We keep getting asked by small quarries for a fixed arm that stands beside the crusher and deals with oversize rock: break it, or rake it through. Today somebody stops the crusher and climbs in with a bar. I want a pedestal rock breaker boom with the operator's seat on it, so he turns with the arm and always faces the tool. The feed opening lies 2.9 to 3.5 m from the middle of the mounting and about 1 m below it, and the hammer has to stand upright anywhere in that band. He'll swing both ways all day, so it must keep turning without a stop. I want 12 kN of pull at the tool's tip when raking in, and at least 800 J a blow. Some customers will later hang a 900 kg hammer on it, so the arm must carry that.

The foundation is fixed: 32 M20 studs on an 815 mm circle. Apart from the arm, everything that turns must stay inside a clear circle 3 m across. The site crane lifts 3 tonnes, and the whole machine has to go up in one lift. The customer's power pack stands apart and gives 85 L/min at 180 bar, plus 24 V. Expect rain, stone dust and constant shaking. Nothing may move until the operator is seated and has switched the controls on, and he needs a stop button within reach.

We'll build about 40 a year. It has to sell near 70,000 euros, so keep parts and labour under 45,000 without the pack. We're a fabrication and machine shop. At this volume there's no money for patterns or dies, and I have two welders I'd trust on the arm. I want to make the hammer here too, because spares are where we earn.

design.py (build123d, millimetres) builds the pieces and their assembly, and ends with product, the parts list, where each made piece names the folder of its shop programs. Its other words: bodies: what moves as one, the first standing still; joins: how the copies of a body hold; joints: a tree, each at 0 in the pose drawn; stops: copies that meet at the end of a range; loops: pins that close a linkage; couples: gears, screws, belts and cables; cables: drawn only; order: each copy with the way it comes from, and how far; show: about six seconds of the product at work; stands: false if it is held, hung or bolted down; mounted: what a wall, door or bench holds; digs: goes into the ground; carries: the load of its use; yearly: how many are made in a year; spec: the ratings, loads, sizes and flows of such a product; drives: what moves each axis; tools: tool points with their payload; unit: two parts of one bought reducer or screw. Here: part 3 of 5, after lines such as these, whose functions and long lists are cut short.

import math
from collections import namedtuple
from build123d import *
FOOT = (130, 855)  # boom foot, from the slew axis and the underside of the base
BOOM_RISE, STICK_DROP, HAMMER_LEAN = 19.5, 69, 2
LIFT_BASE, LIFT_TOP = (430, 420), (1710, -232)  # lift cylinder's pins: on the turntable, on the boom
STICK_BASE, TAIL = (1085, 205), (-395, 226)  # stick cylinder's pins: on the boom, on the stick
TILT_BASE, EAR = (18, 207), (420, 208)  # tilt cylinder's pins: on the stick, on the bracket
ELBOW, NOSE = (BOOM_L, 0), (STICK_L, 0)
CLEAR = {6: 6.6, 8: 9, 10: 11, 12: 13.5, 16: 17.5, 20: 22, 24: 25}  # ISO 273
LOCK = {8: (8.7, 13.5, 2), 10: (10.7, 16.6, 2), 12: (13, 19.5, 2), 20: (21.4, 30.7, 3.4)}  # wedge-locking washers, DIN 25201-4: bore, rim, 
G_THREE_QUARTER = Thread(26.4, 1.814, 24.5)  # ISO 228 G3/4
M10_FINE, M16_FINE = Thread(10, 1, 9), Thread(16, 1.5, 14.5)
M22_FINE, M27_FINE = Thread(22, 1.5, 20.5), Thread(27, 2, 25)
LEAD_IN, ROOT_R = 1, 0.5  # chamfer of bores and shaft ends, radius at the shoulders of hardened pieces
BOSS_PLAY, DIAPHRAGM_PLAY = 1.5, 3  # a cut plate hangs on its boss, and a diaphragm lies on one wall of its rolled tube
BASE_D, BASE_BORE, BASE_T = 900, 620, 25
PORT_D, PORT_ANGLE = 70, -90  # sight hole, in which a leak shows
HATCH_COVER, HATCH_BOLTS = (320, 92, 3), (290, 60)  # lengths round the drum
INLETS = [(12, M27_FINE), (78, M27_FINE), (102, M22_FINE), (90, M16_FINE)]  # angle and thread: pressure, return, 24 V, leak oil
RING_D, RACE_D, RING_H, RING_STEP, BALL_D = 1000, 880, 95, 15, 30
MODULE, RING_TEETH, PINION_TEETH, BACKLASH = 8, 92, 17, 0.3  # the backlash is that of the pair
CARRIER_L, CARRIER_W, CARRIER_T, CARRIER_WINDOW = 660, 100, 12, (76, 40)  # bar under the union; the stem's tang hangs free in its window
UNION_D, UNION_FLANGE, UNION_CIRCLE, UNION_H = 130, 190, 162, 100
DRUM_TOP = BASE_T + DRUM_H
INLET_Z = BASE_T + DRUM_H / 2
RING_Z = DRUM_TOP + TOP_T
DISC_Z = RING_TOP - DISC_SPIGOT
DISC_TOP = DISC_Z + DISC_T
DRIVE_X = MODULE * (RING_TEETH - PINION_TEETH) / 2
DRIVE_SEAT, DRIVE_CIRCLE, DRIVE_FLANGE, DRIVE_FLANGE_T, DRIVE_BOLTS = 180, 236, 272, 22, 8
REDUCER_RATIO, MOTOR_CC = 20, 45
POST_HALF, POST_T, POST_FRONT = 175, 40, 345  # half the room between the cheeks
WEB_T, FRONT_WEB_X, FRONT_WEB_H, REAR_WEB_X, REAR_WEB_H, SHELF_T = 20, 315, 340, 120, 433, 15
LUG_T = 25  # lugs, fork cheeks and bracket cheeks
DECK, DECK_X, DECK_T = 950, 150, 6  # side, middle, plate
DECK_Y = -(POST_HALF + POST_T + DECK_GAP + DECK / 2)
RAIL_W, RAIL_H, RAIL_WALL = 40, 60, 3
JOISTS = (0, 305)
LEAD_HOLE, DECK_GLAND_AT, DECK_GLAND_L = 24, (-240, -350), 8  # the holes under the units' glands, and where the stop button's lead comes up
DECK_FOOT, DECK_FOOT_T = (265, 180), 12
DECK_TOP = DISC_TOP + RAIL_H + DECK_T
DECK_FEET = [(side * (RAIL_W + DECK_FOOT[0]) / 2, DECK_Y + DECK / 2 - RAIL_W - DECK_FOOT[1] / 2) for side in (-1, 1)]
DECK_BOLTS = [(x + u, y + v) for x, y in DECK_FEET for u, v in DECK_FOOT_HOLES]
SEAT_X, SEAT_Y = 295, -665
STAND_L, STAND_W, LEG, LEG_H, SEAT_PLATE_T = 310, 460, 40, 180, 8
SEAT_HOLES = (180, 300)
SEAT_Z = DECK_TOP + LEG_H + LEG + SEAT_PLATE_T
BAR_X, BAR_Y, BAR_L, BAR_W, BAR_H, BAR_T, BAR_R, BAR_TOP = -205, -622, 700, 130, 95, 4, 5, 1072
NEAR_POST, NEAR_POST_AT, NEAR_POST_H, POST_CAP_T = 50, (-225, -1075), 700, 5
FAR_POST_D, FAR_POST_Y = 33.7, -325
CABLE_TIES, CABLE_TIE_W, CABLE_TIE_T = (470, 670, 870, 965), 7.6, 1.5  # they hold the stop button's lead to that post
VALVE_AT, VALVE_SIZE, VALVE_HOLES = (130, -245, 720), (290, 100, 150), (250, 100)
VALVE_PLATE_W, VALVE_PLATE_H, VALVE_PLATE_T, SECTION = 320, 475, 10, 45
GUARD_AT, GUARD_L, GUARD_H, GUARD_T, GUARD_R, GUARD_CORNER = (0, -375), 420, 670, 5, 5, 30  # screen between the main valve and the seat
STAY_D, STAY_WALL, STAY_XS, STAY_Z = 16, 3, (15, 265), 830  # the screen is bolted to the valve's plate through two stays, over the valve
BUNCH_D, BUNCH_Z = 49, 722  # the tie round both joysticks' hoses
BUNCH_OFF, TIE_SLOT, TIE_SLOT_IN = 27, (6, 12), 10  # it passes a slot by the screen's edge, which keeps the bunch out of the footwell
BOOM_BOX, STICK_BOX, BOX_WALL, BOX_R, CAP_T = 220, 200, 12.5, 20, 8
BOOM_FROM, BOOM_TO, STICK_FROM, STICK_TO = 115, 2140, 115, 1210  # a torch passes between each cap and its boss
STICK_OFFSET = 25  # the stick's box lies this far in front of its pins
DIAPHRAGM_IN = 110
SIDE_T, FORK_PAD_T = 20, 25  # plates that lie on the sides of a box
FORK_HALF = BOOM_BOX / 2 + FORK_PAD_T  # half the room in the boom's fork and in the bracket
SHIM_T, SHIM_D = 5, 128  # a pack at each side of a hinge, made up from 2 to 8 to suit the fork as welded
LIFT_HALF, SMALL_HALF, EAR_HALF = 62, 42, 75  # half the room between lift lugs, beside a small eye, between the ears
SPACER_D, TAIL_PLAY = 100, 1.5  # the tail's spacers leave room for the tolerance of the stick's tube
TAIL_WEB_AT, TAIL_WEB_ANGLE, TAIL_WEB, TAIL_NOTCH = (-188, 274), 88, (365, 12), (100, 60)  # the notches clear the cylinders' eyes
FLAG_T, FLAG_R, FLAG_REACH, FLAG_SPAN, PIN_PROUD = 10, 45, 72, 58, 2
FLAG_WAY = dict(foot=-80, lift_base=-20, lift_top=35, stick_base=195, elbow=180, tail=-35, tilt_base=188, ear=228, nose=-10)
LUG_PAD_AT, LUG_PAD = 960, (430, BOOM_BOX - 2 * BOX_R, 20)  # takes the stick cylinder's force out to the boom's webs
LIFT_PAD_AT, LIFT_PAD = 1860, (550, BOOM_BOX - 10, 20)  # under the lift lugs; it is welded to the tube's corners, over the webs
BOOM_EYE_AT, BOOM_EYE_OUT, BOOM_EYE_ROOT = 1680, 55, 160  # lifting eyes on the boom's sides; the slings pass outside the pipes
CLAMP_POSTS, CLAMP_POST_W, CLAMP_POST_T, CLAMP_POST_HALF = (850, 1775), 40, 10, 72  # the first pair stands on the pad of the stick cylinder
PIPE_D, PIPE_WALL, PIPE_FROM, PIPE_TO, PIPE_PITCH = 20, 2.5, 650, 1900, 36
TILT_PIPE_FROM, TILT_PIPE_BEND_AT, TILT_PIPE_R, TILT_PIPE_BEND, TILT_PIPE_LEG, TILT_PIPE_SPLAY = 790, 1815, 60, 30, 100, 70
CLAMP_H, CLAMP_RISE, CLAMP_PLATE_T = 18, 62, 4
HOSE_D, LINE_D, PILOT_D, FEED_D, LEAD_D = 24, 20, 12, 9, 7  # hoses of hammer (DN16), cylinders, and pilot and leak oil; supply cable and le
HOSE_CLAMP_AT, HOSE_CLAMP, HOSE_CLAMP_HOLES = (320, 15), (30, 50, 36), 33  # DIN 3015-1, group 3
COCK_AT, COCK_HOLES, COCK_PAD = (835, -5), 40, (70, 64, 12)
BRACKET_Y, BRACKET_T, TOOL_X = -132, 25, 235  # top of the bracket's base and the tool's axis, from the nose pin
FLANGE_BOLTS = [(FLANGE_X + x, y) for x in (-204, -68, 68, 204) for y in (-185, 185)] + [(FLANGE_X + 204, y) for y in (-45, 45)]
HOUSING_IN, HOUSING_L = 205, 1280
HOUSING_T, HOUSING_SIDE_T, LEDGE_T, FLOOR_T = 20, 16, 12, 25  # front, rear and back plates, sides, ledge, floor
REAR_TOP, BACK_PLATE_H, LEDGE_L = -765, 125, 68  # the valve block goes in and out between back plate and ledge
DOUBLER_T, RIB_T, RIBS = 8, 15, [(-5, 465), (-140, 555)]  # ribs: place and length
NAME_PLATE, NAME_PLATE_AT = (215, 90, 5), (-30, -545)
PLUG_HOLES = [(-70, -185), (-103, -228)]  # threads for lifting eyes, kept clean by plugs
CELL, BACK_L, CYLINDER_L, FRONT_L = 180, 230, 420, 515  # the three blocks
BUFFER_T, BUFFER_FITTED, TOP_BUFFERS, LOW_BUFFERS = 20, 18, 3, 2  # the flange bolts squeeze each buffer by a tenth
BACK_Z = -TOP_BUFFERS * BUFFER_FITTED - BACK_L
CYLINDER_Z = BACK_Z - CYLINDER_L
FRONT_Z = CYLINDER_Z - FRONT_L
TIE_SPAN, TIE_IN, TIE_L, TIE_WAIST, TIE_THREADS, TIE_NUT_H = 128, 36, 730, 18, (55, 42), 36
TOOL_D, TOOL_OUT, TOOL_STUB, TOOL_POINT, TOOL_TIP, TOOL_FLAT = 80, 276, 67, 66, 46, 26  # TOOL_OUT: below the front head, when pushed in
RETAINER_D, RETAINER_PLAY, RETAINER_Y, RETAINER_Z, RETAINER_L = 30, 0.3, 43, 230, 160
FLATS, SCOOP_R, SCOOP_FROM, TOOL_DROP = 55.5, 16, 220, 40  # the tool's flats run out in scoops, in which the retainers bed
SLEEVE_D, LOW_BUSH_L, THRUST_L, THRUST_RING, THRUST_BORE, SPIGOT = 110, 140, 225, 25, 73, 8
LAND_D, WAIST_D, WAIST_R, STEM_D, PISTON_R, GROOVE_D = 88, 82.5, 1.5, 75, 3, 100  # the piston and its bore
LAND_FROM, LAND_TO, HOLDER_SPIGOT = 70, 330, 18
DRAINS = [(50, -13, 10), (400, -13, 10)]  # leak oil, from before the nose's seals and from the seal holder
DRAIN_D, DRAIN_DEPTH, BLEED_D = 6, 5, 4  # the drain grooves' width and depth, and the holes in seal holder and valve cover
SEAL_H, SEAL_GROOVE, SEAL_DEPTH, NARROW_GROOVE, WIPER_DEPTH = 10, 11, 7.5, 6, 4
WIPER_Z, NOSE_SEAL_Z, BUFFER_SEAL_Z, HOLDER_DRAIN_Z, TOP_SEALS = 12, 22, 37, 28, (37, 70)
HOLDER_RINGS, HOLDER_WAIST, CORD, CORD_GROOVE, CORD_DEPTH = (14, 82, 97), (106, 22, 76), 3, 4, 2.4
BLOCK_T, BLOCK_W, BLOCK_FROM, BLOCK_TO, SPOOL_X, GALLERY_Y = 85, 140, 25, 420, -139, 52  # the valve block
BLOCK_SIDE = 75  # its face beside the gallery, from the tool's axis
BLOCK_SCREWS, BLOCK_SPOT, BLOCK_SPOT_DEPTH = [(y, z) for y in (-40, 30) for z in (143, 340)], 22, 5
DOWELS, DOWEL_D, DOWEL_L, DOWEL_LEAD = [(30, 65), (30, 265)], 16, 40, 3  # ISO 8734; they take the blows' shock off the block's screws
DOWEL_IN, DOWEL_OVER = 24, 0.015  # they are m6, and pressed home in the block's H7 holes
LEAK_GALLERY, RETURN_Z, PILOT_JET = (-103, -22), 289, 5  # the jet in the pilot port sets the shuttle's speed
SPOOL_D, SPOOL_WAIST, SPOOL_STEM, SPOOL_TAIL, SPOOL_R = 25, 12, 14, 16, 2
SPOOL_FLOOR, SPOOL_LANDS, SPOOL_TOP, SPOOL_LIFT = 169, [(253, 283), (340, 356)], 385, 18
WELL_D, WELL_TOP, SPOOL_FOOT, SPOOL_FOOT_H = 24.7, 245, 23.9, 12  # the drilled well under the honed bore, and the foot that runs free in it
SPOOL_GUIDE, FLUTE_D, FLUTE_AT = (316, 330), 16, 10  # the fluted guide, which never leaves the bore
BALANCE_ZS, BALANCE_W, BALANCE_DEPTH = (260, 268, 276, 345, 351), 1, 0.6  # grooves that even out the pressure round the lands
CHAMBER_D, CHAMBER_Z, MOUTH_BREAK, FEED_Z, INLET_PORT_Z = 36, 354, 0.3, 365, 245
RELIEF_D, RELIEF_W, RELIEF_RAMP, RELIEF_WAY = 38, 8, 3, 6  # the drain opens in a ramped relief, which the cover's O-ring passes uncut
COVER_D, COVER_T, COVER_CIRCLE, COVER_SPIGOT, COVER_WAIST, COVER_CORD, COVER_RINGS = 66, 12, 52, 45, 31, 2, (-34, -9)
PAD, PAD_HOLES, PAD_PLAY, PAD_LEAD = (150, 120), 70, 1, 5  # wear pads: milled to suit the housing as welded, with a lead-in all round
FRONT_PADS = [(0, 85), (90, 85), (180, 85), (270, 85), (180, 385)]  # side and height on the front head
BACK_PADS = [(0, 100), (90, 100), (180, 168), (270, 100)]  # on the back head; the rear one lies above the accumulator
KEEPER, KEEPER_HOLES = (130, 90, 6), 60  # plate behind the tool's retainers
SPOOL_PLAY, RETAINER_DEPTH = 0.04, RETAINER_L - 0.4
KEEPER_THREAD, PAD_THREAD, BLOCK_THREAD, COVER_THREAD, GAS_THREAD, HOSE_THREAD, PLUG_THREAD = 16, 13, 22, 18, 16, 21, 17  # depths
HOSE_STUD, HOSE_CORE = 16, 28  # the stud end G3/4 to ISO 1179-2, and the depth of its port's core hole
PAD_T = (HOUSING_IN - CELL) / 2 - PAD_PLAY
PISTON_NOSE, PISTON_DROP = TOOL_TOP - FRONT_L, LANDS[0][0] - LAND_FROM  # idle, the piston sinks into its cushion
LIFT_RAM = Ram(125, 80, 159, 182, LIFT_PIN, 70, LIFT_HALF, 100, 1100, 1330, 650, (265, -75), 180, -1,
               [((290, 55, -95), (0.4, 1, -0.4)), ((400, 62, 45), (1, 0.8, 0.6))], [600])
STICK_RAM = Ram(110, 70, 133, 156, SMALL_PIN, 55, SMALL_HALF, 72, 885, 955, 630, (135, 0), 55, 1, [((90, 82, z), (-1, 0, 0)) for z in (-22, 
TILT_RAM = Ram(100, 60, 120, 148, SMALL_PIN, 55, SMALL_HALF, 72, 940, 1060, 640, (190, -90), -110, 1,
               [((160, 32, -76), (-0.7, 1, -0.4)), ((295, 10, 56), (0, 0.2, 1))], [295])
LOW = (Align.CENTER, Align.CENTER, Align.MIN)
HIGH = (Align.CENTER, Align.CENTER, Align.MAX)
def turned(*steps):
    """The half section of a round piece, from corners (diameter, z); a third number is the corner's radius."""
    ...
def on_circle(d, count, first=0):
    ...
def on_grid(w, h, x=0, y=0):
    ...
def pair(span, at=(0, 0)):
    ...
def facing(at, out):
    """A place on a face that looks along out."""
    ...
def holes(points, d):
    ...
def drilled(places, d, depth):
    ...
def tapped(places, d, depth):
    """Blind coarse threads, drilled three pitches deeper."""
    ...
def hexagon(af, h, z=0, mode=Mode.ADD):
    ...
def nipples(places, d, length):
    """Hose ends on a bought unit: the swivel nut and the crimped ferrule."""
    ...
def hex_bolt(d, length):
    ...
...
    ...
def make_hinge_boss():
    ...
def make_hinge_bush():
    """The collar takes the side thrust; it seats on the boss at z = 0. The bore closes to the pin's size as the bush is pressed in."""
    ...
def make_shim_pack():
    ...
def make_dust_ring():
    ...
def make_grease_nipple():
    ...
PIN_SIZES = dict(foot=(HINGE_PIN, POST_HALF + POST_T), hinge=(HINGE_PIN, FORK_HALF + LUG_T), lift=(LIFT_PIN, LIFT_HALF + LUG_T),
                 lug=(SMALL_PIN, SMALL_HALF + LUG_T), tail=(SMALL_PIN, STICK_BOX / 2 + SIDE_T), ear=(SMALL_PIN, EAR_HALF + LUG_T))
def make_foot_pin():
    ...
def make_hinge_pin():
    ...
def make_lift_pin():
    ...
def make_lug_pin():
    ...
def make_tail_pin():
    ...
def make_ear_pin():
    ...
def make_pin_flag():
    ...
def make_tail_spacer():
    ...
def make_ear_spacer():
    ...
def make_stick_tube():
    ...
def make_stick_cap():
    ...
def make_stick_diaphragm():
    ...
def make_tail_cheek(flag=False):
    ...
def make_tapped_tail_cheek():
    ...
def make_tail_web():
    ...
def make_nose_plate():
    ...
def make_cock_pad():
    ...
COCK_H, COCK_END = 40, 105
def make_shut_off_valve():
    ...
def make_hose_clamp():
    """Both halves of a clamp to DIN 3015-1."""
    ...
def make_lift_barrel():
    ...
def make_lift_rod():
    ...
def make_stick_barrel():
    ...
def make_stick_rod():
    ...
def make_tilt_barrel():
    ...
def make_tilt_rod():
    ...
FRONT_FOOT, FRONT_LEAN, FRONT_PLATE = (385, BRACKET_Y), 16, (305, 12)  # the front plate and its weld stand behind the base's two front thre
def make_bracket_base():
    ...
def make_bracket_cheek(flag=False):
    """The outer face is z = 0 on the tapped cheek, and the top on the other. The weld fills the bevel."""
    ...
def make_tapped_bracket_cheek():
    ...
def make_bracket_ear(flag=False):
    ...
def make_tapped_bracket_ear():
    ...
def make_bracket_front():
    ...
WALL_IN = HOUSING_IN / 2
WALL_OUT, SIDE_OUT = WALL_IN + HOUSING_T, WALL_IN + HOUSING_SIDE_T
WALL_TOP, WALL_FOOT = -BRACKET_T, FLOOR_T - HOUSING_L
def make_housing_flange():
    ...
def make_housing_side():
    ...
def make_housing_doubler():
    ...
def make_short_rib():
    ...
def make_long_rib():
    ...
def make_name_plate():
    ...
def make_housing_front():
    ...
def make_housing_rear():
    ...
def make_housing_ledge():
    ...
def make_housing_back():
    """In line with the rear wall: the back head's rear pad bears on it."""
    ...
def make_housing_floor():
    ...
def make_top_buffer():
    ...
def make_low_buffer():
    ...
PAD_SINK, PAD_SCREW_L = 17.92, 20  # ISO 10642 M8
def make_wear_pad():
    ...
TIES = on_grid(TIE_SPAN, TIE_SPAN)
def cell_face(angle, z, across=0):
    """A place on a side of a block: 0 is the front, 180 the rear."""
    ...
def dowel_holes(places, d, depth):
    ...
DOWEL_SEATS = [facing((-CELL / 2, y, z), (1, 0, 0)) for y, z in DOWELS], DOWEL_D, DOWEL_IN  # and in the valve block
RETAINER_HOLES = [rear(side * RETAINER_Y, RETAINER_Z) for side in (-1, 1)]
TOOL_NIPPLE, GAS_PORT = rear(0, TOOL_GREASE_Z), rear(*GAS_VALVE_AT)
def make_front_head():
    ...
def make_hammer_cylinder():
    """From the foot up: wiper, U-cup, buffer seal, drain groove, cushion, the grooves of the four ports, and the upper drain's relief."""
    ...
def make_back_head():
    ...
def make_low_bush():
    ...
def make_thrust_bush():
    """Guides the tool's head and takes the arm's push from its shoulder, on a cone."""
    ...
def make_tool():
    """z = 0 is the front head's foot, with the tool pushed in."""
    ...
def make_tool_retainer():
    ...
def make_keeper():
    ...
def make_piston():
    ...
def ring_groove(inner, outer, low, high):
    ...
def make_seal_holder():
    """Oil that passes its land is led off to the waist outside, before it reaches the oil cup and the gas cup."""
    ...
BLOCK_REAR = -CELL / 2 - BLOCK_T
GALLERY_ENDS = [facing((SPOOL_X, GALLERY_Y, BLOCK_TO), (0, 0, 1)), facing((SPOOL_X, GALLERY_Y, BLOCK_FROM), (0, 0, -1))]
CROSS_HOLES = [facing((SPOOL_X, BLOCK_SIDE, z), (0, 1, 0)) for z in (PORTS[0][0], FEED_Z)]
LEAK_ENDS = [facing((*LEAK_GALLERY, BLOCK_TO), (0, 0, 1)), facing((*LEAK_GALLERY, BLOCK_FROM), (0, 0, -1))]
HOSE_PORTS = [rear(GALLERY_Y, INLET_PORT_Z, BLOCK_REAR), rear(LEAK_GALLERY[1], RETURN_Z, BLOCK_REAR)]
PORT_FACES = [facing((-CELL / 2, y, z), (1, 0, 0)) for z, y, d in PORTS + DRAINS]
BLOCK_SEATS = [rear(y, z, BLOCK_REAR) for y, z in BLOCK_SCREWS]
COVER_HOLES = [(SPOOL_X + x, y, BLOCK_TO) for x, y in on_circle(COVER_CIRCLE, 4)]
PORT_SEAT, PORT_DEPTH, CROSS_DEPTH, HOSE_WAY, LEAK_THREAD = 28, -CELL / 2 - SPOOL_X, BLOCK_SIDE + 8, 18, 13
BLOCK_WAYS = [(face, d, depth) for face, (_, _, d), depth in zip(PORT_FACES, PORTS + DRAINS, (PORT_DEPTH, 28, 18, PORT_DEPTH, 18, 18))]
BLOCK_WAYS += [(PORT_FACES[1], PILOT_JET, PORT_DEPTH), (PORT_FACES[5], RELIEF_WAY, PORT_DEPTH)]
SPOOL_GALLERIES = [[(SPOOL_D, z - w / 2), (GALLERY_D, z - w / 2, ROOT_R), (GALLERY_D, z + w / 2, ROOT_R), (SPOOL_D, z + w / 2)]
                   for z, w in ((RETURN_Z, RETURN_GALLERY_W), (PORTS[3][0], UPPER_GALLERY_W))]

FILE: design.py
RELIEF = [(d, DRAINS[1][0] + side * (RELIEF_W / 2 + ramp)) for d, side, ramp in
          ((CHAMBER_D, -1, RELIEF_RAMP), (RELIEF_D, -1, 0), (RELIEF_D, 1, 0), (CHAMBER_D, 1, RELIEF_RAMP))]
HOLDER_RELIEF = [(d - CHAMBER_D + SLEEVE_D, z) for d, z in RELIEF]  # the seal holder's lowest O-ring passes the cylinder's drain uncut
HOSE_WAYS = [(HOSE_PORTS[0], HOSE_WAY, BLOCK_T - PORT_DEPTH), (HOSE_PORTS[1], HOSE_WAY, LEAK_GALLERY[0] - BLOCK_REAR)]


def make_valve_block():
    """Pressure runs up the gallery to the accumulator, across to the piston's lower shoulder and across to the spool's chamber.
    The leak gallery leads both seal drains and the room over the shuttle's stem to the return. The spool's bore is hardened and honed."""
    with BuildPart() as bore:
        revolve(turned((0, SPOOL_FLOOR), (WELL_D, SPOOL_FLOOR), (WELL_D, WELL_TOP), (SPOOL_D, WELL_TOP), *sum(SPOOL_GALLERIES, []),
                       (SPOOL_D, CHAMBER_Z - MOUTH_BREAK), (SPOOL_D + 2 * MOUTH_BREAK, CHAMBER_Z), (CHAMBER_D, CHAMBER_Z), *RELIEF,
                       (CHAMBER_D, BLOCK_TO - RELIEF_RAMP), (RELIEF_D, BLOCK_TO), (0, BLOCK_TO)))
    with BuildPart() as block:
        with Locations((BLOCK_REAR + BLOCK_T / 2, BLOCK_SIDE - BLOCK_W / 2, BLOCK_FROM)):
            Box(BLOCK_T, BLOCK_W, BLOCK_TO - BLOCK_FROM, align=LOW)
        with Locations((SPOOL_X, 0, 0)):
            add(bore.part, mode=Mode.SUBTRACT)
        drilled(GALLERY_ENDS, M22_FINE.core, BLOCK_TO - BLOCK_FROM)
        drilled(CROSS_HOLES, M22_FINE.core, CROSS_DEPTH)
        drilled(GALLERY_ENDS + CROSS_HOLES, M22_FINE.d, PLUG_THREAD)
        drilled(LEAK_ENDS, M16_FINE.core, BLOCK_TO - BLOCK_FROM)
        drilled(LEAK_ENDS, M16_FINE.d, LEAK_THREAD)
        for face, d, depth in BLOCK_WAYS + HOSE_WAYS:
            drilled([face], d, depth)
        drilled(PORT_FACES, PORT_SEAT, CORD_DEPTH)
        drilled(HOSE_PORTS, G_THREE_QUARTER.d, HOSE_THREAD)
        drilled(HOSE_PORTS, G_THREE_QUARTER.core, HOSE_CORE)
        drilled(BLOCK_SEATS, CLEAR[12], BLOCK_T)
        drilled(BLOCK_SEATS, BLOCK_SPOT, BLOCK_SPOT_DEPTH)
        tapped(COVER_HOLES, 8, COVER_THREAD)
        dowel_holes(*DOWEL_SEATS)
    return block.part


def make_block_dowel():
    """Its lead, at z = 0, goes into the valve block."""
    d = DOWEL_D + DOWEL_OVER
    tip = d - 2 * DOWEL_LEAD * math.tan(math.radians(15))
    with BuildPart() as dowel:
        revolve(turned((0, 0), (tip, 0), (d, DOWEL_LEAD), (d, DOWEL_L, LEAD_IN), (0, DOWEL_L)))
    return dowel.part


def make_shuttle():
    """Pilot oil under its foot lifts it against the pressure on its top land. It lands on oil at both ends, at about 1.3 m/s:
    its foot closes over the pilot jet, and its stem over the cover's bleed hole. The four ribs of its guide lead the top land back into the bore."""
    land, stem, foot_top = SPOOL_D - SPOOL_PLAY, SPOOL_STEM - SPOOL_PLAY, SPOOL_FLOOR + SPOOL_FOOT_H
    ((a, b), (c, d)), (low, high) = SPOOL_LANDS, SPOOL_GUIDE
    with BuildPart() as spool:
        revolve(turned((0, SPOOL_FLOOR), (SPOOL_STEM - 2, SPOOL_FLOOR), (SPOOL_FOOT, SPOOL_FLOOR + 1.5), (SPOOL_FOOT, foot_top),
                       (SPOOL_TAIL, foot_top, WAIST_R), (SPOOL_TAIL, a, WAIST_R), (SPOOL_FOOT, a), (land, a + LEAD_IN), (land, b),
                       (SPOOL_WAIST, b, WAIST_R), (SPOOL_WAIST, low, WAIST_R), (land, low), (land, high), (SPOOL_WAIST, high, WAIST_R),
                       (SPOOL_WAIST, c, WAIST_R), (land, c), (land, d), (stem, d, SPOOL_R), (stem, SPOOL_TOP - 1.5), (stem - 3, SPOOL_TOP), (0, SPOOL_TOP)))
        for z in BALANCE_ZS:
            ring_groove(land - 2 * BALANCE_DEPTH, SPOOL_D, z - BALANCE_W / 2, z + BALANCE_W / 2)
        with BuildSketch(Plane.XY.offset(low - WAIST_R)):
            with Locations(*on_grid(2 * FLUTE_AT, 2 * FLUTE_AT + FLUTE_D)):
                SlotCenterToCenter(FLUTE_D, FLUTE_D, rotation=90)
        extrude(amount=high - low + 2 * WAIST_R, mode=Mode.SUBTRACT)
    return spool.part


COVER_ROOF = SPOOL_TOP + SPOOL_LIFT - BLOCK_TO
COVER_BLEED = facing((0, -COVER_WAIST / 2, DRAINS[1][0] - BLOCK_TO), (0, -1, 0))


def make_valve_cover():
    """It is closed: the shuttle's stem runs in its blind bore, whose end is drained between the two O-rings."""
    spigot, c = CHAMBER_D - SPOOL_PLAY, LEAD_IN
    with BuildPart() as cover:
        revolve(turned((0, COVER_ROOF), (SPOOL_STEM, COVER_ROOF), (SPOOL_STEM, c - COVER_SPIGOT), (SPOOL_STEM + 2 * c, -COVER_SPIGOT),
                       (spigot - 2 * c, -COVER_SPIGOT), (spigot, c - COVER_SPIGOT), (spigot, 0), (COVER_D, 0), (COVER_D, COVER_T), (0, COVER_T)))
        for z in COVER_RINGS:
            ring_groove(CHAMBER_D - 1.6 * COVER_CORD, CHAMBER_D, z - 0.7 * COVER_CORD, z + 0.7 * COVER_CORD)
        ring_groove(COVER_WAIST, CHAMBER_D, COVER_BLEED.position.Z - DRAIN_D / 2, COVER_BLEED.position.Z + DRAIN_D / 2)
        drilled([COVER_BLEED], BLEED_D, COVER_WAIST / 2)
        holes(on_circle(COVER_CIRCLE, 4), CLEAR[8])
    return cover.part


PLUG_L, LEAK_PLUG_L = 14, 10  # of the stud end M22x1.5, DIN 3852-1, and of the plug M16x1.5, DIN 906


def make_accumulator():
    with BuildPart() as shell:
        revolve(turned((16, -PLUG_L), (M22_FINE.d, -PLUG_L), (M22_FINE.d, 0), (28, 0), (28, 26), (70, 36), (94, 52), (94, 88), (60, 88), (60, 108), (44, 118),
                       (0, 118), (0, 108), (44, 100), (52, 78), (76, 76), (76, 56), (56, 42), (16, 36)))
        hexagon(32, 24)
        with PolarLocations(39, 10):
            with Locations((0, 0, 88)):
                Cylinder(6, 8, align=LOW)  # its ring of screws
        drilled([(0, 0, 25)], 16, 26)
    return shell.part


def make_screw_plug():
    with BuildPart() as plug:
        revolve(turned((0, -PLUG_L), (M22_FINE.d, -PLUG_L), (M22_FINE.d, 0), (27, 0), (27, 4), (0, 4)))
        hexagon(10, 7.5, -3.5, Mode.SUBTRACT)
    return plug.part


def make_leak_plug():
    """It sits flush; its taper isn't drawn"""
    with BuildPart() as plug:
        Cylinder(M16_FINE.d / 2, LEAK_PLUG_L, align=HIGH)
        hexagon(8, 5, -5, Mode.SUBTRACT)
    return plug.part


def make_gas_valve():
    with BuildPart() as valve:
        hexagon(22, 8)
        Cylinder(6, 20, align=LOW)
        Cylinder(M16_FINE.d / 2, 12, align=HIGH)
    return valve.part


ADAPTER_L = 70


def make_hose_adapter():
    with BuildPart() as adapter:
        nipples([Pos(0, 0, 0)], HOSE_D, ADAPTER_L)
        Cylinder(G_THREE_QUARTER.d / 2, HOSE_STUD, align=HIGH)
        Hole(8)
    return adapter.part


def make_tie_rod():
    """A waisted stud to DIN 2510. Tightened to 160 kN it stretches 2 mm, so that the blows hardly change its load."""
    (top, foot), run_out = TIE_THREADS, 12
    with BuildPart() as bar:
        revolve(turned((0, 0), (24, 0), (24, -top), (TIE_WAIST, -top - run_out, 10), (TIE_WAIST, foot + run_out - TIE_L, 10), (24, foot - TIE_L),
                       (24, -TIE_L), (0, -TIE_L)))
        hexagon(10, 8, -8, Mode.SUBTRACT)
    return bar.part


def make_tie_nut():
    """DIN 6330, one and a half diameters high."""
    with BuildPart() as nut:
        hexagon(36, TIE_NUT_H)
        Hole(12)
    return nut.part


def make_tie_washer():
    return flat_ring(25, 44, 4)


def make_pad_screw():
    with BuildPart() as screw:
        revolve(turned((0, -PAD_SCREW_L), (8, -PAD_SCREW_L), (8, (8 - PAD_SINK) / 2), (PAD_SINK, 0), (0, 0)))
        hexagon(5, 3, -3, Mode.SUBTRACT)
    return screw.part


# ================================================================ where the links stand
# Each link's frame: x along the link, y up or forward of it, z across the arm, away from the seat.
WORLD = Location()
ARM = Plane(origin=(0, 0, 0), x_dir=(-1, 0, 0), z_dir=(0, 1, 0)).location
BOOM = ARM * Pos(*FOOT) * Rot(0, 0, BOOM_RISE)
STICK = BOOM * Pos(*ELBOW) * Rot(0, 0, -BOOM_RISE - STICK_DROP)
BRACKET = STICK * Pos(*NOSE) * Rot(0, 0, STICK_DROP - HAMMER_LEAN)
HAMMER = BRACKET * Pos(TOOL_X, BRACKET_Y - BRACKET_T) * Rot(-90, 0, 0)
FRONT_HEAD, CYLINDER, BACK_HEAD = (HAMMER * Pos(0, 0, z) for z in (FRONT_Z, CYLINDER_Z, BACK_Z))
UNION, DRIVE = Pos(0, 0, DISC_TOP), Pos(DRIVE_X, 0, DISC_TOP)
SLIP_RING = UNION * Pos(0, 0, UNION_LID)
VALVE, BAR = Pos(*VALVE_AT), Pos(BAR_X, BAR_Y, BAR_TOP - BAR_T)
PILOT, JUNCTION, PEDAL = (Pos(*at, DECK_TOP) for at in SMALL_UNITS)
LEVERS = [BAR * Pos(*at, BAR_T) for at in JOYSTICKS]
STOP, ENABLE = (BAR * Pos(*at, BAR_T) for at in (STOP_AT, ENABLE_AT))
HATCH_HEADS = [Pos(0, 0, BASE_T) * seat * Pos(0, 0, HATCH_COVER[2]) for seat in HATCH_SEATS]
FLIP = Rot(180, 0, 0)
LENGTHWISE = Rot(0, 90, 0)  # lays a piece's z along a link
UPRIGHT = Plane.YZ.location  # a plate across the hammer
CROSSWISE = Plane(origin=(0, 0, 0), x_dir=(0, 0, -1), z_dir=(1, 0, 0)).location  # a plate across a link
SIDES = (-1, 1)  # the seat's side, the far side


def spot(frame, *at):
    return (frame * Pos(*at)).position


def way(frame, *direction):
    return spot(frame, *direction) - frame.position


def beside(frame, half, t):
    """The places of two plates, t thick, half from the middle."""
    return [frame * Pos(0, 0, -half - t), frame * Pos(0, 0, half)]


def outward(frame, half):
    """Two places, half from the middle, that look outward."""
    return [frame * Pos(0, 0, -half) * FLIP, frame * Pos(0, 0, half)]


def at_points(frame, points, z=0, turn=WORLD):
    return [frame * Pos(*p[:2], z) * turn for p in points]


def ram_frame(start, end):
    return Plane(origin=start, x_dir=end - start, z_dir=(0, 1, 0)).location


LIFT_ENDS = spot(ARM, *LIFT_BASE), spot(BOOM, *LIFT_TOP)
STICK_ENDS = spot(BOOM, *STICK_BASE), spot(STICK, *TAIL)
TILT_ENDS = spot(STICK, *TILT_BASE), spot(BRACKET, *EAR)
LIFT_CYL, STICK_CYL, TILT_CYL = (ram_frame(*ends) for ends in (LIFT_ENDS, STICK_ENDS, TILT_ENDS))


def extended(ram, ends):
    return (ends[1] - ends[0]).length - ram.closed


# Each pin: its copy, the body that carries its flag, and the flag's place.
Pin = namedtuple("Pin", "copy body place")


def pinned(name, kind, number, body, frame, at, side):
    return Pin(f"{kind.capitalize()} pin-{number}", body, outward(frame * Pos(*at) * Rot(0, 0, FLAG_WAY[name]), PIN_SIZES[kind][1])[side])


PINS = dict(
    lift_base=pinned("lift_base", "lift", 1, "turntable", ARM, LIFT_BASE, 1),
    foot=pinned("foot", "foot", 1, "turntable", ARM, FOOT, 1),
    lift_top=pinned("lift_top", "lift", 2, "boom", BOOM, LIFT_TOP, 1),
    stick_base=pinned("stick_base", "lug", 1, "boom", BOOM, STICK_BASE, 1),
    elbow=pinned("elbow", "hinge", 1, "boom", BOOM, ELBOW, 1),
    tail=pinned("tail", "tail", 1, "stick", STICK, TAIL, 0),
    tilt_base=pinned("tilt_base", "tail", 2, "stick", STICK, TILT_BASE, 0),
    nose=pinned("nose", "hinge", 2, "hammer", BRACKET, (0, 0), 0),
    ear=pinned("ear", "ear", 1, "hammer", BRACKET, EAR, 0),
)
BOSSES = [(BOOM * Rot(0, 0, 150), POST_HALF), (STICK * Rot(0, 0, 150), FORK_HALF), (STICK * Pos(*NOSE) * Rot(0, 0, -85), FORK_HALF)]  # x: the grease nipple
BUSHES = [place for frame, half in BOSSES for place in outward(frame, boss_length(half) / 2)]
SHIMS = [place for frame, half in BOSSES for place in outward(frame, half - SHIM_T)]
RAILS = [Pos(DECK_X, DECK_Y, DISC_TOP + RAIL_H / 2) * Rot(0, 0, a) * Pos((DECK - RAIL_W) / 2, 0) * Rot(90, 0, 0) for a in (0, 90, 180, 270)]
DECK_JOISTS = [Pos(x, DECK_Y + JOIST_L / 2, DISC_TOP + RAIL_H / 2) * Rot(90, 0, 0) for x in JOISTS]
GROMMETS = [DECK_JOISTS[0] * face for face in JOIST_FACES]
STAYS = [facing((x, VALVE_AT[1], STAY_Z), (0, -1, 0)) for x in STAY_XS]

BUNCH, DECK_GLAND = Pos(GUARD_AT[0] - BUNCH_OFF, GUARD_AT[1] - GUARD_T / 2, BUNCH_Z), Pos(*DECK_GLAND_AT, DECK_TOP)
PIPE_Y, PIPE_Z = BOOM_BOX / 2 + CLAMP_RISE, CLAMP_POST_HALF + CLAMP_POST_T + CLAMP_H
CLAMP_FACES = [place for u in CLAMP_POSTS for place in outward(BOOM * Pos(u, PIPE_Y), CLAMP_POST_HALF + CLAMP_POST_T)]
BOOM_PIPES = [BOOM * Pos(PIPE_FROM, PIPE_Y - PIPE_PITCH / 2, side * PIPE_Z) for side in SIDES]  # the hammer's lines lie below
TILT_PIPES = [BOOM * Pos(TILT_PIPE_FROM, PIPE_Y + PIPE_PITCH / 2, side * PIPE_Z) * Rot(side * TILT_PIPE_SPLAY, 0, 0) for side in SIDES]
PIPE_ENDS = [[pipe * Rot(0, -90, 0), pipe * tip * LENGTHWISE] for pipes in zip(BOOM_PIPES, TILT_PIPES)
             for pipe, tip in zip(pipes, (Pos(PIPE_TO - PIPE_FROM, 0), TILT_PIPE_TIP))]
HOSE_CLAMPS = outward(STICK * Pos(*HOSE_CLAMP_AT), STICK_BOX / 2 + SIDE_T)
COCKS = outward(STICK * Pos(*COCK_AT), STICK_BOX / 2 + COCK_PAD[2])
FLANKS = [HAMMER * Pos(0, side * (SIDE_OUT + DOUBLER_T), 0) for side in SIDES]  # the doublers' outer faces
SIDEWAYS = HAMMER * Rot(90, 0, 0)
PADS = [FRONT_HEAD * cell_face(*pad) for pad in FRONT_PADS] + [BACK_HEAD * cell_face(*pad) for pad in BACK_PADS]
TOOL = FRONT_HEAD * Pos(0, 0, -TOOL_DROP)  # it hangs on its retainers
PLINTH = Vector(0, 0, -spot(TOOL, TOOL_FLAT / 2, 0, -TOOL_OUT).Z)  # the base is bolted down this far above the ground, which the tool just touches
HOLDER, COVER = CYLINDER * Pos(0, 0, LAND_TO), CYLINDER * Pos(SPOOL_X, 0, BLOCK_TO)
KEEPER_FACE = FRONT_HEAD * cell_face(180, RETAINER_Z)
STAND = on_grid(STAND_L - LEG, STAND_W - LEG, SEAT_X, SEAT_Y)

# Screws by piece: form, size and length. They are of class 10.9.
SCREWS = {
    "Inner ring bolt": (flange_bolt, 16, 100), "Outer ring bolt": (hex_bolt, 16, 120), "Drive bolt": (hex_bolt, 16, 50),
    "Union bolt": (hex_bolt, 12, 35), "Deck bolt": (hex_bolt, 16, 40), "Seat bolt": (hex_bolt, 8, 20), "Valve bolt": (hex_bolt, 10, 50),
    "Small screw": (cap_screw, 6, 12), "Flag bolt": (hex_bolt, 12, 25), "Clamp bolt": (hex_bolt, 8, 50), "Hose clamp bolt": (cap_screw, 6, 45),
    "Cock screw": (cap_screw, 6, 50), "Flange bolt": (hex_bolt, 20, 50), "Access plug": (hex_bolt, 16, 20), "Block screw": (cap_screw, 12, 100),
    "Cover screw": (cap_screw, 8, 30), "Hatch bolt": (hex_bolt, 8, 16), "Keeper bolt": (hex_bolt, 10, 20), "Joystick screw": (cap_screw, 6, 20),
    "Guard bolt": (hex_bolt, 8, 150),
}
# The screws that the hammer shakes have wedge-locking washers: by piece, the screw and its seats. All others without a lock nut are set with thread lock.
LOCKED = {
    "Flag washer": ("Flag bolt", [place for p in PINS.values() for place in at_points(p.place, pair(FLAG_SPAN, (FLAG_REACH, 0)), FLAG_T)]),
    "Flange washer": ("Flange bolt", at_points(HAMMER, FLANGE_BOLTS, WALL_TOP, FLIP)),
    "Keeper washer": ("Keeper bolt", at_points(KEEPER_FACE, pair(KEEPER_HOLES), KEEPER[2])),
    "Block washer": ("Block screw", [CYLINDER * seat * Pos(0, 0, -BLOCK_SPOT_DEPTH) for seat in BLOCK_SEATS]),
    "Cover washer": ("Cover screw", at_points(CYLINDER, COVER_HOLES, BLOCK_TO + COVER_T)),
}
LOCK_SIZES = {washer: SCREWS[screw][1] for washer, (screw, _) in LOCKED.items()}
O_RINGS = {"Holder ring": (104, CORD), "Port ring": (22, CORD), "Cover ring": (32, COVER_CORD)}


def make_screw(name):
    form, d, length = SCREWS[name]
    return form(d, length)


def each(piece, places):
    return [place * piece for place in places]


def make_lock_washer(name):
    return flat_ring(*LOCK[LOCK_SIZES[name]])


def under_heads(washer):
    return LOCKED[washer][1]


def over_washers(washer):
    return [seat * Pos(0, 0, LOCK[LOCK_SIZES[washer]][2]) for seat in under_heads(washer)]


if __name__ == "__main__":
    assembly = Compound(children=[
        make_base_flange(),  # Base flange-1
        Pos(0, 0, BASE_T) * make_drum(),  # Drum-1
        Pos(0, 0, DRUM_TOP) * make_top_flange(),  # Top flange-1
        Pos(0, 0, BASE_T) * make_union_carrier(),  # Union carrier-1
        Pos(0, 0, BASE_T + CARRIER_T) * make_torque_arm(),  # Torque arm-1
        Pos(*ARM_PIVOT, BASE_T + CARRIER_T) * make_shoulder_screw(),  # Shoulder screw-1
        drum_face(PORT_ANGLE, INLET_Z) * make_port_plug(),  # Port plug-1
        *each(make_supply_union(), [drum_face(angle, INLET_Z) for angle, _ in INLETS[:2]]),  # Supply union
        drum_face(INLETS[2][0], INLET_Z) * make_supply_socket(),  # Supply socket-1
        drum_face(INLETS[3][0], INLET_Z) * make_leak_union(),  # Leak union-1
        Pos(0, 0, BASE_T) * make_hatch_cover(),  # Hatch cover-1
        *each(make_screw("Hatch bolt"), HATCH_HEADS),  # Hatch bolt
        Pos(0, 0, RING_Z) * make_inner_ring(),  # Inner ring-1
        *each(make_screw("Inner ring bolt"), at_points(WORLD, INNER_HOLES, DRUM_TOP, FLIP)),  # Inner ring bolt
        UNION * make_union_stem(),  # Union stem-1
        SLIP_RING * make_slip_ring_shaft(),  # Slip ring shaft-1

        Pos(0, 0, RING_Z + RING_STEP) * make_outer_ring(),  # Outer ring-1
        *each(make_screw("Outer ring bolt"), at_points(WORLD, RING_HOLES, RING_Z + RING_STEP, FLIP)),  # Outer ring bolt
        Pos(0, 0, DISC_Z) * make_disc(),  # Disc-1
        beside(ARM, POST_HALF, POST_T)[0] * make_post_cheek(),  # Post cheek-1
        beside(ARM, POST_HALF, POST_T)[1] * make_tapped_post_cheek(),  # Tapped post cheek-1
        ARM * Pos(FRONT_WEB_X, DISC_TOP) * CROSSWISE * make_front_web(),  # Front web-1
        ARM * Pos(REAR_WEB_X, DISC_TOP) * CROSSWISE * make_rear_web(),  # Rear web-1
        Pos(-REAR_WEB_X - WEB_T, 0, DISC_TOP + FRONT_WEB_H) * Rot(0, 0, 90) * make_shelf(),  # Shelf-1
        beside(ARM, LIFT_HALF, LUG_T)[0] * make_base_lug(),  # Base lug-1
        beside(ARM, LIFT_HALF, LUG_T)[1] * make_tapped_base_lug(),  # Tapped base lug-1
        UNION * make_union_housing(),  # Union housing-1
        SLIP_RING * make_slip_ring_case(),  # Slip ring case-1
        *each(make_screw("Union bolt"), at_points(UNION, on_circle(UNION_CIRCLE, 4, 45), 14)),  # Union bolt
        DRIVE * make_slew_drive_case(),  # Slew drive case-1
        DRIVE * make_slew_pinion(),  # Slew pinion-1
        DRIVE * make_slew_rotor(),  # Slew rotor-1
        *each(make_screw("Drive bolt"), at_points(WORLD, DRIVE_HOLES, DISC_TOP + DRIVE_FLANGE_T)),  # Drive bolt

        *each(make_deck_rail(), RAILS[:3]),  # Deck rail
        RAILS[3] * make_vented_deck_rail(),  # Vented deck rail-1
        *each(make_deck_joist(), DECK_JOISTS),  # Deck joist
        *each(make_grommet(), GROMMETS),  # Grommet
        *each(make_deck_foot(), at_points(WORLD, DECK_FEET, DISC_TOP)),  # Deck foot
        Pos(0, 0, DECK_TOP - DECK_T) * make_deck_plate(),  # Deck plate-1
        DECK_GLAND * make_deck_gland(),  # Deck gland-1
        *each(make_screw("Deck bolt"), at_points(WORLD, DECK_BOLTS, DISC_TOP + DECK_FOOT_T)),  # Deck bolt
        *each(make_stand_leg(), at_points(WORLD, STAND, DECK_TOP)),  # Stand leg
        *each(make_stand_rail(), at_points(WORLD, pair(STAND_W - LEG, (SEAT_X - STAND_L / 2, SEAT_Y)), DECK_TOP + LEG_H + LEG / 2, LENGTHWISE)),  # Stand rail
        *each(make_stand_bar(), [Pos(x, y - LEG / 2, DECK_TOP + LEG_H + LEG / 2) * Rot(90, 0, 0) for x, y in STAND[1::2]]),  # Stand bar
        Pos(SEAT_X, SEAT_Y, SEAT_Z - SEAT_PLATE_T) * make_seat_plate(),  # Seat plate-1
        Pos(SEAT_X, SEAT_Y, SEAT_Z) * make_seat_base(),  # Seat base-1
        Pos(SEAT_X, SEAT_Y, SEAT_Z) * make_seat(),  # Seat-1
        *each(make_screw("Seat bolt"), at_points(WORLD, on_grid(*SEAT_HOLES, SEAT_X, SEAT_Y), SEAT_Z - SEAT_PLATE_T, FLIP)),  # Seat bolt
        BAR * make_console_bar(),  # Console bar-1
        *each(make_console_end(), [BAR * Pos(0, y, BAR_T - BAR_H / 2) * Rot(90, 0, 0) for y in (-BAR_L / 2, BAR_L / 2 + BAR_T)]),  # Console end
        Pos(NEAR_POST_AT[0], BAR_Y - BAR_L / 2 - BAR_T, BAR_TOP - BAR_H / 2 - 20) * Rot(90, 0, 0) * make_console_arm(),  # Console arm-1
        Pos(*NEAR_POST_AT, DECK_TOP) * make_near_post(),  # Near post-1
        Pos(*NEAR_POST_AT, DECK_TOP + NEAR_POST_H) * make_post_cap(),  # Post cap-1
        Pos(BAR_X, FAR_POST_Y, DECK_TOP) * make_far_post(),  # Far post-1
        *each(make_cable_tie(), [Pos(BAR_X, FAR_POST_Y, z) for z in CABLE_TIES]),  # Cable tie
        Pos(*HOOK_AT) * make_hose_hook(),  # Hose hook-1
        BUNCH * Pos(0, 0, -CABLE_TIE_W / 2) * Rot(0, 0, 180) * make_bunch_tie(),  # Bunch tie-1
        STOP * make_button_body(),  # Stop button body-1
        STOP * make_stop_button_head(),  # Stop button head-1
        STOP * Pos(0, 0, STOP_PANEL - BAR_T) * make_button_nut(),  # Stop button nut-1
        STOP * make_button_contacts(),  # Stop button contacts-1
        ENABLE * make_button_body(),  # Enable button body-1
        ENABLE * make_enable_button_head(),  # Enable button head-1
        ENABLE * Pos(0, 0, STOP_PANEL - BAR_T) * make_button_nut(),  # Enable button nut-1
        ENABLE * make_button_contacts(),  # Enable button contacts-1
        *each(make_joystick_body(), LEVERS),  # Joystick body
        *each(make_joystick_lever(), [place * Pos(0, 0, JOYSTICK_PIVOT) for place in LEVERS]),  # Joystick lever
        *each(make_screw("Joystick screw"), at_points(BAR, JOYSTICK_SCREWS, BAR_T + JOYSTICK_PIVOT)),  # Joystick screw
        *each(lock_nut(6, 10, 5.2, 7), at_points(BAR, JOYSTICK_SCREWS, 0, FLIP)),  # Joystick nut
        Pos(VALVE_AT[0], VALVE_AT[1] + VALVE_PLATE_T, DECK_TOP) * Rot(90, 0, 0) * make_valve_plate(),  # Valve plate-1
        VALVE * make_main_valve(),  # Main valve-1
        *each(make_screw("Valve bolt"), [VALVE * facing((x, -40, z), (0, -1, 0)) for x, z in on_grid(*VALVE_HOLES)]),  # Valve bolt
        Pos(*GUARD_AT, DECK_TOP) * Rot(90, 0, 0) * make_valve_guard(),  # Valve guard-1
        *each(make_guard_stay(), STAYS),  # Guard stay
        *each(make_screw("Guard bolt"), [stay * Pos(0, 0, STAY_L + GUARD_T) for stay in STAYS]),  # Guard bolt
        PILOT * make_pilot_unit(),  # Pilot unit-1
        JUNCTION * make_junction_box(),  # Junction box-1
        PEDAL * make_pedal_base(),  # Pedal base-1
        PEDAL * make_pedal_tread(),  # Pedal tread-1
        *each(make_screw("Small screw"), at_points(WORLD, SMALL_SCREWS, DECK_TOP + 6) + at_points(WORLD, GUARD_SEATS, DECK_TOP + GUARD_T)),  # Small screw

        BOOM * Pos(BOOM_FROM, 0) * LENGTHWISE * make_boom_tube(),  # Boom tube-1
        *each(make_boom_diaphragm(), [BOOM * Pos(u, -DIAPHRAGM_PLAY / 2) * LENGTHWISE for u in (BOOM_FROM + DIAPHRAGM_IN, BOOM_TO - DIAPHRAGM_IN - CAP_T)]),  # Boom diaphragm
        *each(make_boom_cap(), [BOOM * Pos(u, 0) * LENGTHWISE for u in (BOOM_FROM - CAP_T, BOOM_TO)]),  # Boom cap
        *each(make_foot_plate(), beside(BOOM, BOOM_BOX / 2, SIDE_T)),  # Foot plate
        BOSSES[0][0] * make_foot_boss(),  # Foot boss-1
        *each(make_fork_pad(), beside(BOOM, BOOM_BOX / 2, FORK_PAD_T)),  # Fork pad
        beside(BOOM, FORK_HALF, LUG_T)[0] * make_fork_cheek(),  # Fork cheek-1
        beside(BOOM, FORK_HALF, LUG_T)[1] * make_tapped_fork_cheek(),  # Tapped fork cheek-1
        BOOM * Pos(LIFT_PAD_AT, -BOOM_BOX / 2) * Rot(90, 0, 0) * make_lift_pad(),  # Lift pad-1
        beside(BOOM, LIFT_HALF, LUG_T)[0] * make_lift_lug(),  # Lift lug-1
        beside(BOOM, LIFT_HALF, LUG_T)[1] * make_tapped_lift_lug(),  # Tapped lift lug-1
        BOOM * Pos(LUG_PAD_AT, BOOM_BOX / 2) * Rot(-90, 0, 0) * make_lug_pad(),  # Lug pad-1
        *each(make_boom_eye(), [place * Rot(0, -90, 0) for place in outward(BOOM * Pos(BOOM_EYE_AT, 0), BOOM_BOX / 2)]),  # Boom eye
        beside(BOOM, SMALL_HALF, LUG_T)[0] * make_boom_lug(),  # Boom lug-1
        beside(BOOM, SMALL_HALF, LUG_T)[1] * make_tapped_boom_lug(),  # Tapped boom lug-1
        *each(make_short_clamp_post(), beside(BOOM * Pos(CLAMP_POSTS[0], BOOM_BOX / 2 + LUG_PAD[2]), CLAMP_POST_HALF, CLAMP_POST_T)),  # Short clamp post
        *each(make_clamp_post(), beside(BOOM * Pos(CLAMP_POSTS[1], BOOM_BOX / 2), CLAMP_POST_HALF, CLAMP_POST_T)),  # Clamp post
        *each(make_pipe_clamp(), CLAMP_FACES + [place * Pos(0, 0, 2 * CLAMP_H) * FLIP for place in CLAMP_FACES]),  # Pipe clamp
        *each(make_clamp_plate(), [place * Pos(0, 0, 2 * CLAMP_H) for place in CLAMP_FACES]),  # Clamp plate
        *each(make_screw("Clamp bolt"), [place * Pos(0, 0, 2 * CLAMP_H + CLAMP_PLATE_T) for place in CLAMP_FACES]),  # Clamp bolt
        *each(make_boom_pipe(), [pipe * LENGTHWISE for pipe in BOOM_PIPES]),  # Boom pipe
        *each(make_tilt_pipe(), TILT_PIPES),  # Tilt pipe
        *each(make_pipe_union(), sum(PIPE_ENDS, [])),  # Pipe union

        STICK * Pos(STICK_FROM, STICK_OFFSET) * LENGTHWISE * make_stick_tube(),  # Stick tube-1
        *each(make_stick_diaphragm(), [STICK * Pos(u, STICK_OFFSET - DIAPHRAGM_PLAY / 2) * LENGTHWISE for u in (STICK_FROM + DIAPHRAGM_IN, STICK_TO - DIAPHRAGM_IN - CAP_T)]),  # Stick diaphragm
        *each(make_stick_cap(), [STICK * Pos(u, STICK_OFFSET) * LENGTHWISE for u in (STICK_FROM - CAP_T, STICK_TO)]),  # Stick cap
        beside(STICK, STICK_BOX / 2, SIDE_T)[0] * make_tapped_tail_cheek(),  # Tapped tail cheek-1
        beside(STICK, STICK_BOX / 2, SIDE_T)[1] * make_tail_cheek(),  # Tail cheek-1
        STICK * Pos(*TAIL_WEB_AT) * Rot(0, 0, TAIL_WEB_ANGLE) * CROSSWISE * make_tail_web(),  # Tail web-1
        *each(make_tail_spacer(), [place for at in (TAIL, TILT_BASE) for place in outward(STICK * Pos(*at), SMALL_HALF + TAIL_PLAY)]),  # Tail spacer
        *each(make_nose_plate(), beside(STICK, STICK_BOX / 2, SIDE_T)),  # Nose plate
        *each(make_hinge_boss(), [frame for frame, _ in BOSSES[1:]]),  # Hinge boss
        *each(make_cock_pad(), outward(STICK * Pos(*COCK_AT), STICK_BOX / 2)),  # Cock pad
        *each(make_shut_off_valve(), COCKS),  # Shut-off valve
        *each(make_screw("Cock screw"), [place for cock in COCKS for place in at_points(cock, pair(COCK_HOLES), COCK_H)]),  # Cock screw
        *each(make_hose_clamp(), HOSE_CLAMPS),  # Hose clamp
        *each(make_screw("Hose clamp bolt"), [place for clamp in HOSE_CLAMPS for place in at_points(clamp, pair(HOSE_CLAMP_HOLES), HOSE_CLAMP[2])]),  # Hose clamp bolt

        *each(make_hinge_bush(), BUSHES),  # Hinge bush
        *each(make_dust_ring(), BUSHES),  # Dust ring
        *each(make_shim_pack(), SHIMS),  # Shim pack
        *each(make_grease_nipple(), [frame * NIPPLE_SEAT for frame, _ in BOSSES] + [FRONT_HEAD * TOOL_NIPPLE] + at_points(WORLD, GEAR_GREASE, DISC_TOP)),  # Grease nipple
        PINS["foot"].place * make_foot_pin(),  # Foot pin-1
        *each(make_hinge_pin(), [PINS["elbow"].place, PINS["nose"].place]),  # Hinge pin
        *each(make_lift_pin(), [PINS["lift_base"].place, PINS["lift_top"].place]),  # Lift pin
        PINS["stick_base"].place * make_lug_pin(),  # Lug pin-1
        *each(make_tail_pin(), [PINS["tail"].place, PINS["tilt_base"].place]),  # Tail pin
        PINS["ear"].place * make_ear_pin(),  # Ear pin-1
        *each(make_pin_flag(), [p.place for p in PINS.values()]),  # Pin flag
        *each(make_lock_washer("Flag washer"), under_heads("Flag washer")),  # Flag washer
        *each(make_screw("Flag bolt"), over_washers("Flag washer")),  # Flag bolt

        LIFT_CYL * make_lift_barrel(),  # Lift barrel-1
        LIFT_CYL * Pos(extended(LIFT_RAM, LIFT_ENDS), 0) * make_lift_rod(),  # Lift rod-1
        STICK_CYL * make_stick_barrel(),  # Stick barrel-1
        STICK_CYL * Pos(extended(STICK_RAM, STICK_ENDS), 0) * make_stick_rod(),  # Stick rod-1
        TILT_CYL * make_tilt_barrel(),  # Tilt barrel-1
        TILT_CYL * Pos(extended(TILT_RAM, TILT_ENDS), 0) * make_tilt_rod(),  # Tilt rod-1

        HAMMER * make_bracket_base(),  # Bracket base-1
        beside(BRACKET, FORK_HALF, LUG_T)[0] * make_tapped_bracket_cheek(),  # Tapped bracket cheek-1
        beside(BRACKET, FORK_HALF, LUG_T)[1] * make_bracket_cheek(),  # Bracket cheek-1
        beside(BRACKET, EAR_HALF, LUG_T)[0] * make_tapped_bracket_ear(),  # Tapped bracket ear-1
        beside(BRACKET, EAR_HALF, LUG_T)[1] * make_bracket_ear(),  # Bracket ear-1
        *each(make_ear_spacer(), outward(BRACKET * Pos(*EAR), SMALL_HALF)),  # Ear spacer
        BRACKET * Pos(*FRONT_FOOT) * Rot(0, 0, -FRONT_LEAN) * Rot(0, 180, 0) * CROSSWISE * make_bracket_front(),  # Bracket front-1

        HAMMER * Pos(0, 0, WALL_TOP) * make_housing_flange(),  # Housing flange-1
        *each(make_housing_side(), beside(SIDEWAYS, WALL_IN, HOUSING_SIDE_T)),  # Housing side
        *each(make_housing_doubler(), beside(SIDEWAYS, SIDE_OUT, DOUBLER_T)),  # Housing doubler
        *each(make_short_rib(), [flank * Pos(RIBS[0][0] - side * RIB_T / 2, 0, WALL_TOP) * Rot(90, side * 90, 0) for side, flank in zip(SIDES, FLANKS)]),  # Short rib
        *each(make_long_rib(), [flank * Pos(RIBS[1][0] - side * RIB_T / 2, 0, WALL_TOP) * Rot(90, side * 90, 0) for side, flank in zip(SIDES, FLANKS)]),  # Long rib
        FLANKS[1] * Pos(NAME_PLATE_AT[0], 0, NAME_PLATE_AT[1]) * Rot(-90, 0, 0) * make_name_plate(),  # Name plate-1
        *each(make_screw("Access plug"), [flank * facing((x, 0, z), (0, side, 0)) for side, flank in zip(SIDES, FLANKS) for x, z in PLUG_HOLES]),  # Access plug
        HAMMER * Pos(WALL_IN, 0, WALL_FOOT) * UPRIGHT * make_housing_front(),  # Housing front-1
        HAMMER * Pos(-WALL_OUT, 0, WALL_FOOT) * UPRIGHT * make_housing_rear(),  # Housing rear-1
        HAMMER * Pos(-WALL_IN, 0, REAR_TOP) * Rot(0, 0, 90) * make_housing_ledge(),  # Housing ledge-1
        HAMMER * Pos(-WALL_OUT, 0, WALL_TOP - BACK_PLATE_H) * UPRIGHT * make_housing_back(),  # Housing back-1
        HAMMER * Pos(0, 0, -HOUSING_L) * make_housing_floor(),  # Housing floor-1
        *each(make_lock_washer("Flange washer"), under_heads("Flange washer")),  # Flange washer
        *each(make_screw("Flange bolt"), over_washers("Flange washer")),  # Flange bolt
        *each(make_top_buffer(), [HAMMER * Pos(0, 0, BUFFER_FITTED * (k + 1 - TOP_BUFFERS) - BUFFER_T) for k in range(TOP_BUFFERS)]),  # Top buffer
        *each(make_low_buffer(), [HAMMER * Pos(0, 0, WALL_FOOT + BUFFER_FITTED * k) for k in range(LOW_BUFFERS)]),  # Low buffer
        *each(make_wear_pad(), PADS),  # Wear pad
        *each(make_pad_screw(), [pad * Pos(side * PAD_HOLES / 2, 0, PAD_T - 2) for pad in PADS for side in SIDES]),  # Pad screw

        FRONT_HEAD * make_front_head(),  # Front head-1
        FRONT_HEAD * make_low_bush(),  # Low bush-1
        CYLINDER * Pos(0, 0, -THRUST_L) * make_thrust_bush(),  # Thrust bush-1
        TOOL * make_tool(),  # Tool-1
        *each(make_tool_retainer(), [FRONT_HEAD * place for place in RETAINER_HOLES]),  # Tool retainer
        KEEPER_FACE * make_keeper(),  # Keeper-1
        *each(make_lock_washer("Keeper washer"), under_heads("Keeper washer")),  # Keeper washer
        *each(make_screw("Keeper bolt"), over_washers("Keeper washer")),  # Keeper bolt
        CYLINDER * make_hammer_cylinder(),  # Hammer cylinder-1
        CYLINDER * Pos(0, 0, WIPER_Z) * make_nose_wiper(),  # Nose wiper-1
        CYLINDER * Pos(0, 0, NOSE_SEAL_Z) * rod_seal(TOOL_D),  # Nose seal-1
        CYLINDER * Pos(0, 0, BUFFER_SEAL_Z) * make_buffer_seal(),  # Buffer seal-1
        CYLINDER * Pos(0, 0, -PISTON_DROP) * make_piston(),  # Piston-1
        HOLDER * make_seal_holder(),  # Seal holder-1

        *each(rod_seal(STEM_D), [HOLDER * Pos(0, 0, TOP_SEALS[0] + SEAL_GROOVE) * FLIP, HOLDER * Pos(0, 0, TOP_SEALS[1])]),  # Stem seal
        *each(o_ring(*O_RINGS["Holder ring"]), [HOLDER * Pos(0, 0, z) for z in HOLDER_RINGS]),  # Holder ring
        BACK_HEAD * make_back_head(),  # Back head-1
        BACK_HEAD * GAS_PORT * make_gas_valve(),  # Gas valve-1
        *each(make_tie_rod(), at_points(CYLINDER, TIES, TIE_L - TIE_IN)),  # Tie rod
        *each(make_tie_washer(), at_points(BACK_HEAD, TIES, BACK_L)),  # Tie washer
        *each(make_tie_nut(), at_points(BACK_HEAD, TIES, BACK_L + 4)),  # Tie nut
        CYLINDER * make_valve_block(),  # Valve block-1
        *each(make_block_dowel(), [CYLINDER * seat * Pos(0, 0, -DOWEL_IN) for seat in DOWEL_SEATS[0]]),  # Block dowel
        *each(o_ring(*O_RINGS["Port ring"]), [CYLINDER * face * Pos(0, 0, -CORD_DEPTH / 2) for face in PORT_FACES]),  # Port ring
        *each(make_lock_washer("Block washer"), under_heads("Block washer")),  # Block washer
        *each(make_screw("Block screw"), over_washers("Block washer")),  # Block screw
        CYLINDER * Pos(SPOOL_X, 0, 0) * make_shuttle(),  # Shuttle-1
        COVER * make_valve_cover(),  # Valve cover-1
        *each(o_ring(*O_RINGS["Cover ring"]), [COVER * Pos(0, 0, z) for z in COVER_RINGS]),  # Cover ring
        *each(make_lock_washer("Cover washer"), under_heads("Cover washer")),  # Cover washer
        *each(make_screw("Cover screw"), over_washers("Cover washer")),  # Cover screw
        CYLINDER * GALLERY_ENDS[0] * make_accumulator(),  # Accumulator-1
        *each(make_screw_plug(), [CYLINDER * place for place in GALLERY_ENDS[1:] + CROSS_HOLES]),  # Screw plug
        *each(make_leak_plug(), [CYLINDER * place for place in LEAK_ENDS]),  # Leak plug
        *each(make_hose_adapter(), [CYLINDER * place for place in HOSE_PORTS]),  # Hose adapter
    ])
    assembly.move(Pos(PLINTH))


# ================================================================ the product
S355, S235, ALLOY, CASE_STEEL = "structural steel S355", "mild steel S235", "alloy steel 42CrMo4", "case-hardening steel 16MnCr5"
RED, BLACK, GREY, SLATE, BARE = "#f0452f paint", "#22252e paint", "#9c9ea6 paint", "#7d8294 paint", "steel"


def every(name, count=1, first=1):
    return [f"{name}-{k}" for k in range(first, first + count)]


def one(*names):
    return [f"{name}-1" for name in names]


def made(material, finish, *names):
    return {name: {"folder": name.lower().replace(" ", "_"), "material": material, "finish": finish} for name in names}


def bought(what, finish, grams, material="steel", threads=()):
    return {"bought": what, "finish": finish, "material": material, "grams": grams, **({"threads": list(threads)} if threads else {})}


def thread(place, d, pitch, depth, male=False):
    return {"male": male, "d": d, "pitch": pitch, "from": place.position, "to": spot(place, 0, 0, -depth)}


def male(size, depth):
    return [thread(WORLD, size.d, size.pitch, depth, True)]


def ram_name(ram):
    return f"hydraulic cylinder {ram.bore}/{ram.rod} x {ram.stroke} with over-centre valve and bushed eyes for {ram.pin} mm pins, 250 bar"


SLEWING_RING = f"four-point ball slewing bearing {RING_D} x {RACE_D}, inner gear module {MODULE}, {RING_TEETH} teeth, sealed"
SLEW_DRIVE = (f"slew drive: {MOTOR_CC} cc axial piston motor with a case drain, crossport reliefs, spring brake, planetary reducer {REDUCER_RATIO}:1, "
              f"pinion of {PINION_TEETH} teeth, 250 bar")
ROTARY_UNION = "hydraulic rotary union, 2 ways of 125 L/min and a leak-oil way, 250 bar, hollow stem"
SLIP_RING_UNIT = "slip ring, 4 ways, 24 V 5 A, M27x2, IP65"
SEAT = "operator's seat with headrest, slide rails and presence switch 24 V 2 A"
JOYSTICK = "hydraulic pilot joystick, two axes, spring-centred, 35 bar"
STOP_BUTTON = "emergency stop button 22 mm, 40 mm head, twist release, 2 NC"
ENABLE_BUTTON = "panel push button 22 mm, momentary, 1 NO, 24 V 5 A, IP65"
FOOT_SWITCH = "foot switch with guard, momentary, 24 V 5 A, IP65"

PIECES = {
    **made(S355, BLACK, "Base flange", "Drum", "Top flange", "Union carrier", "Torque arm"),
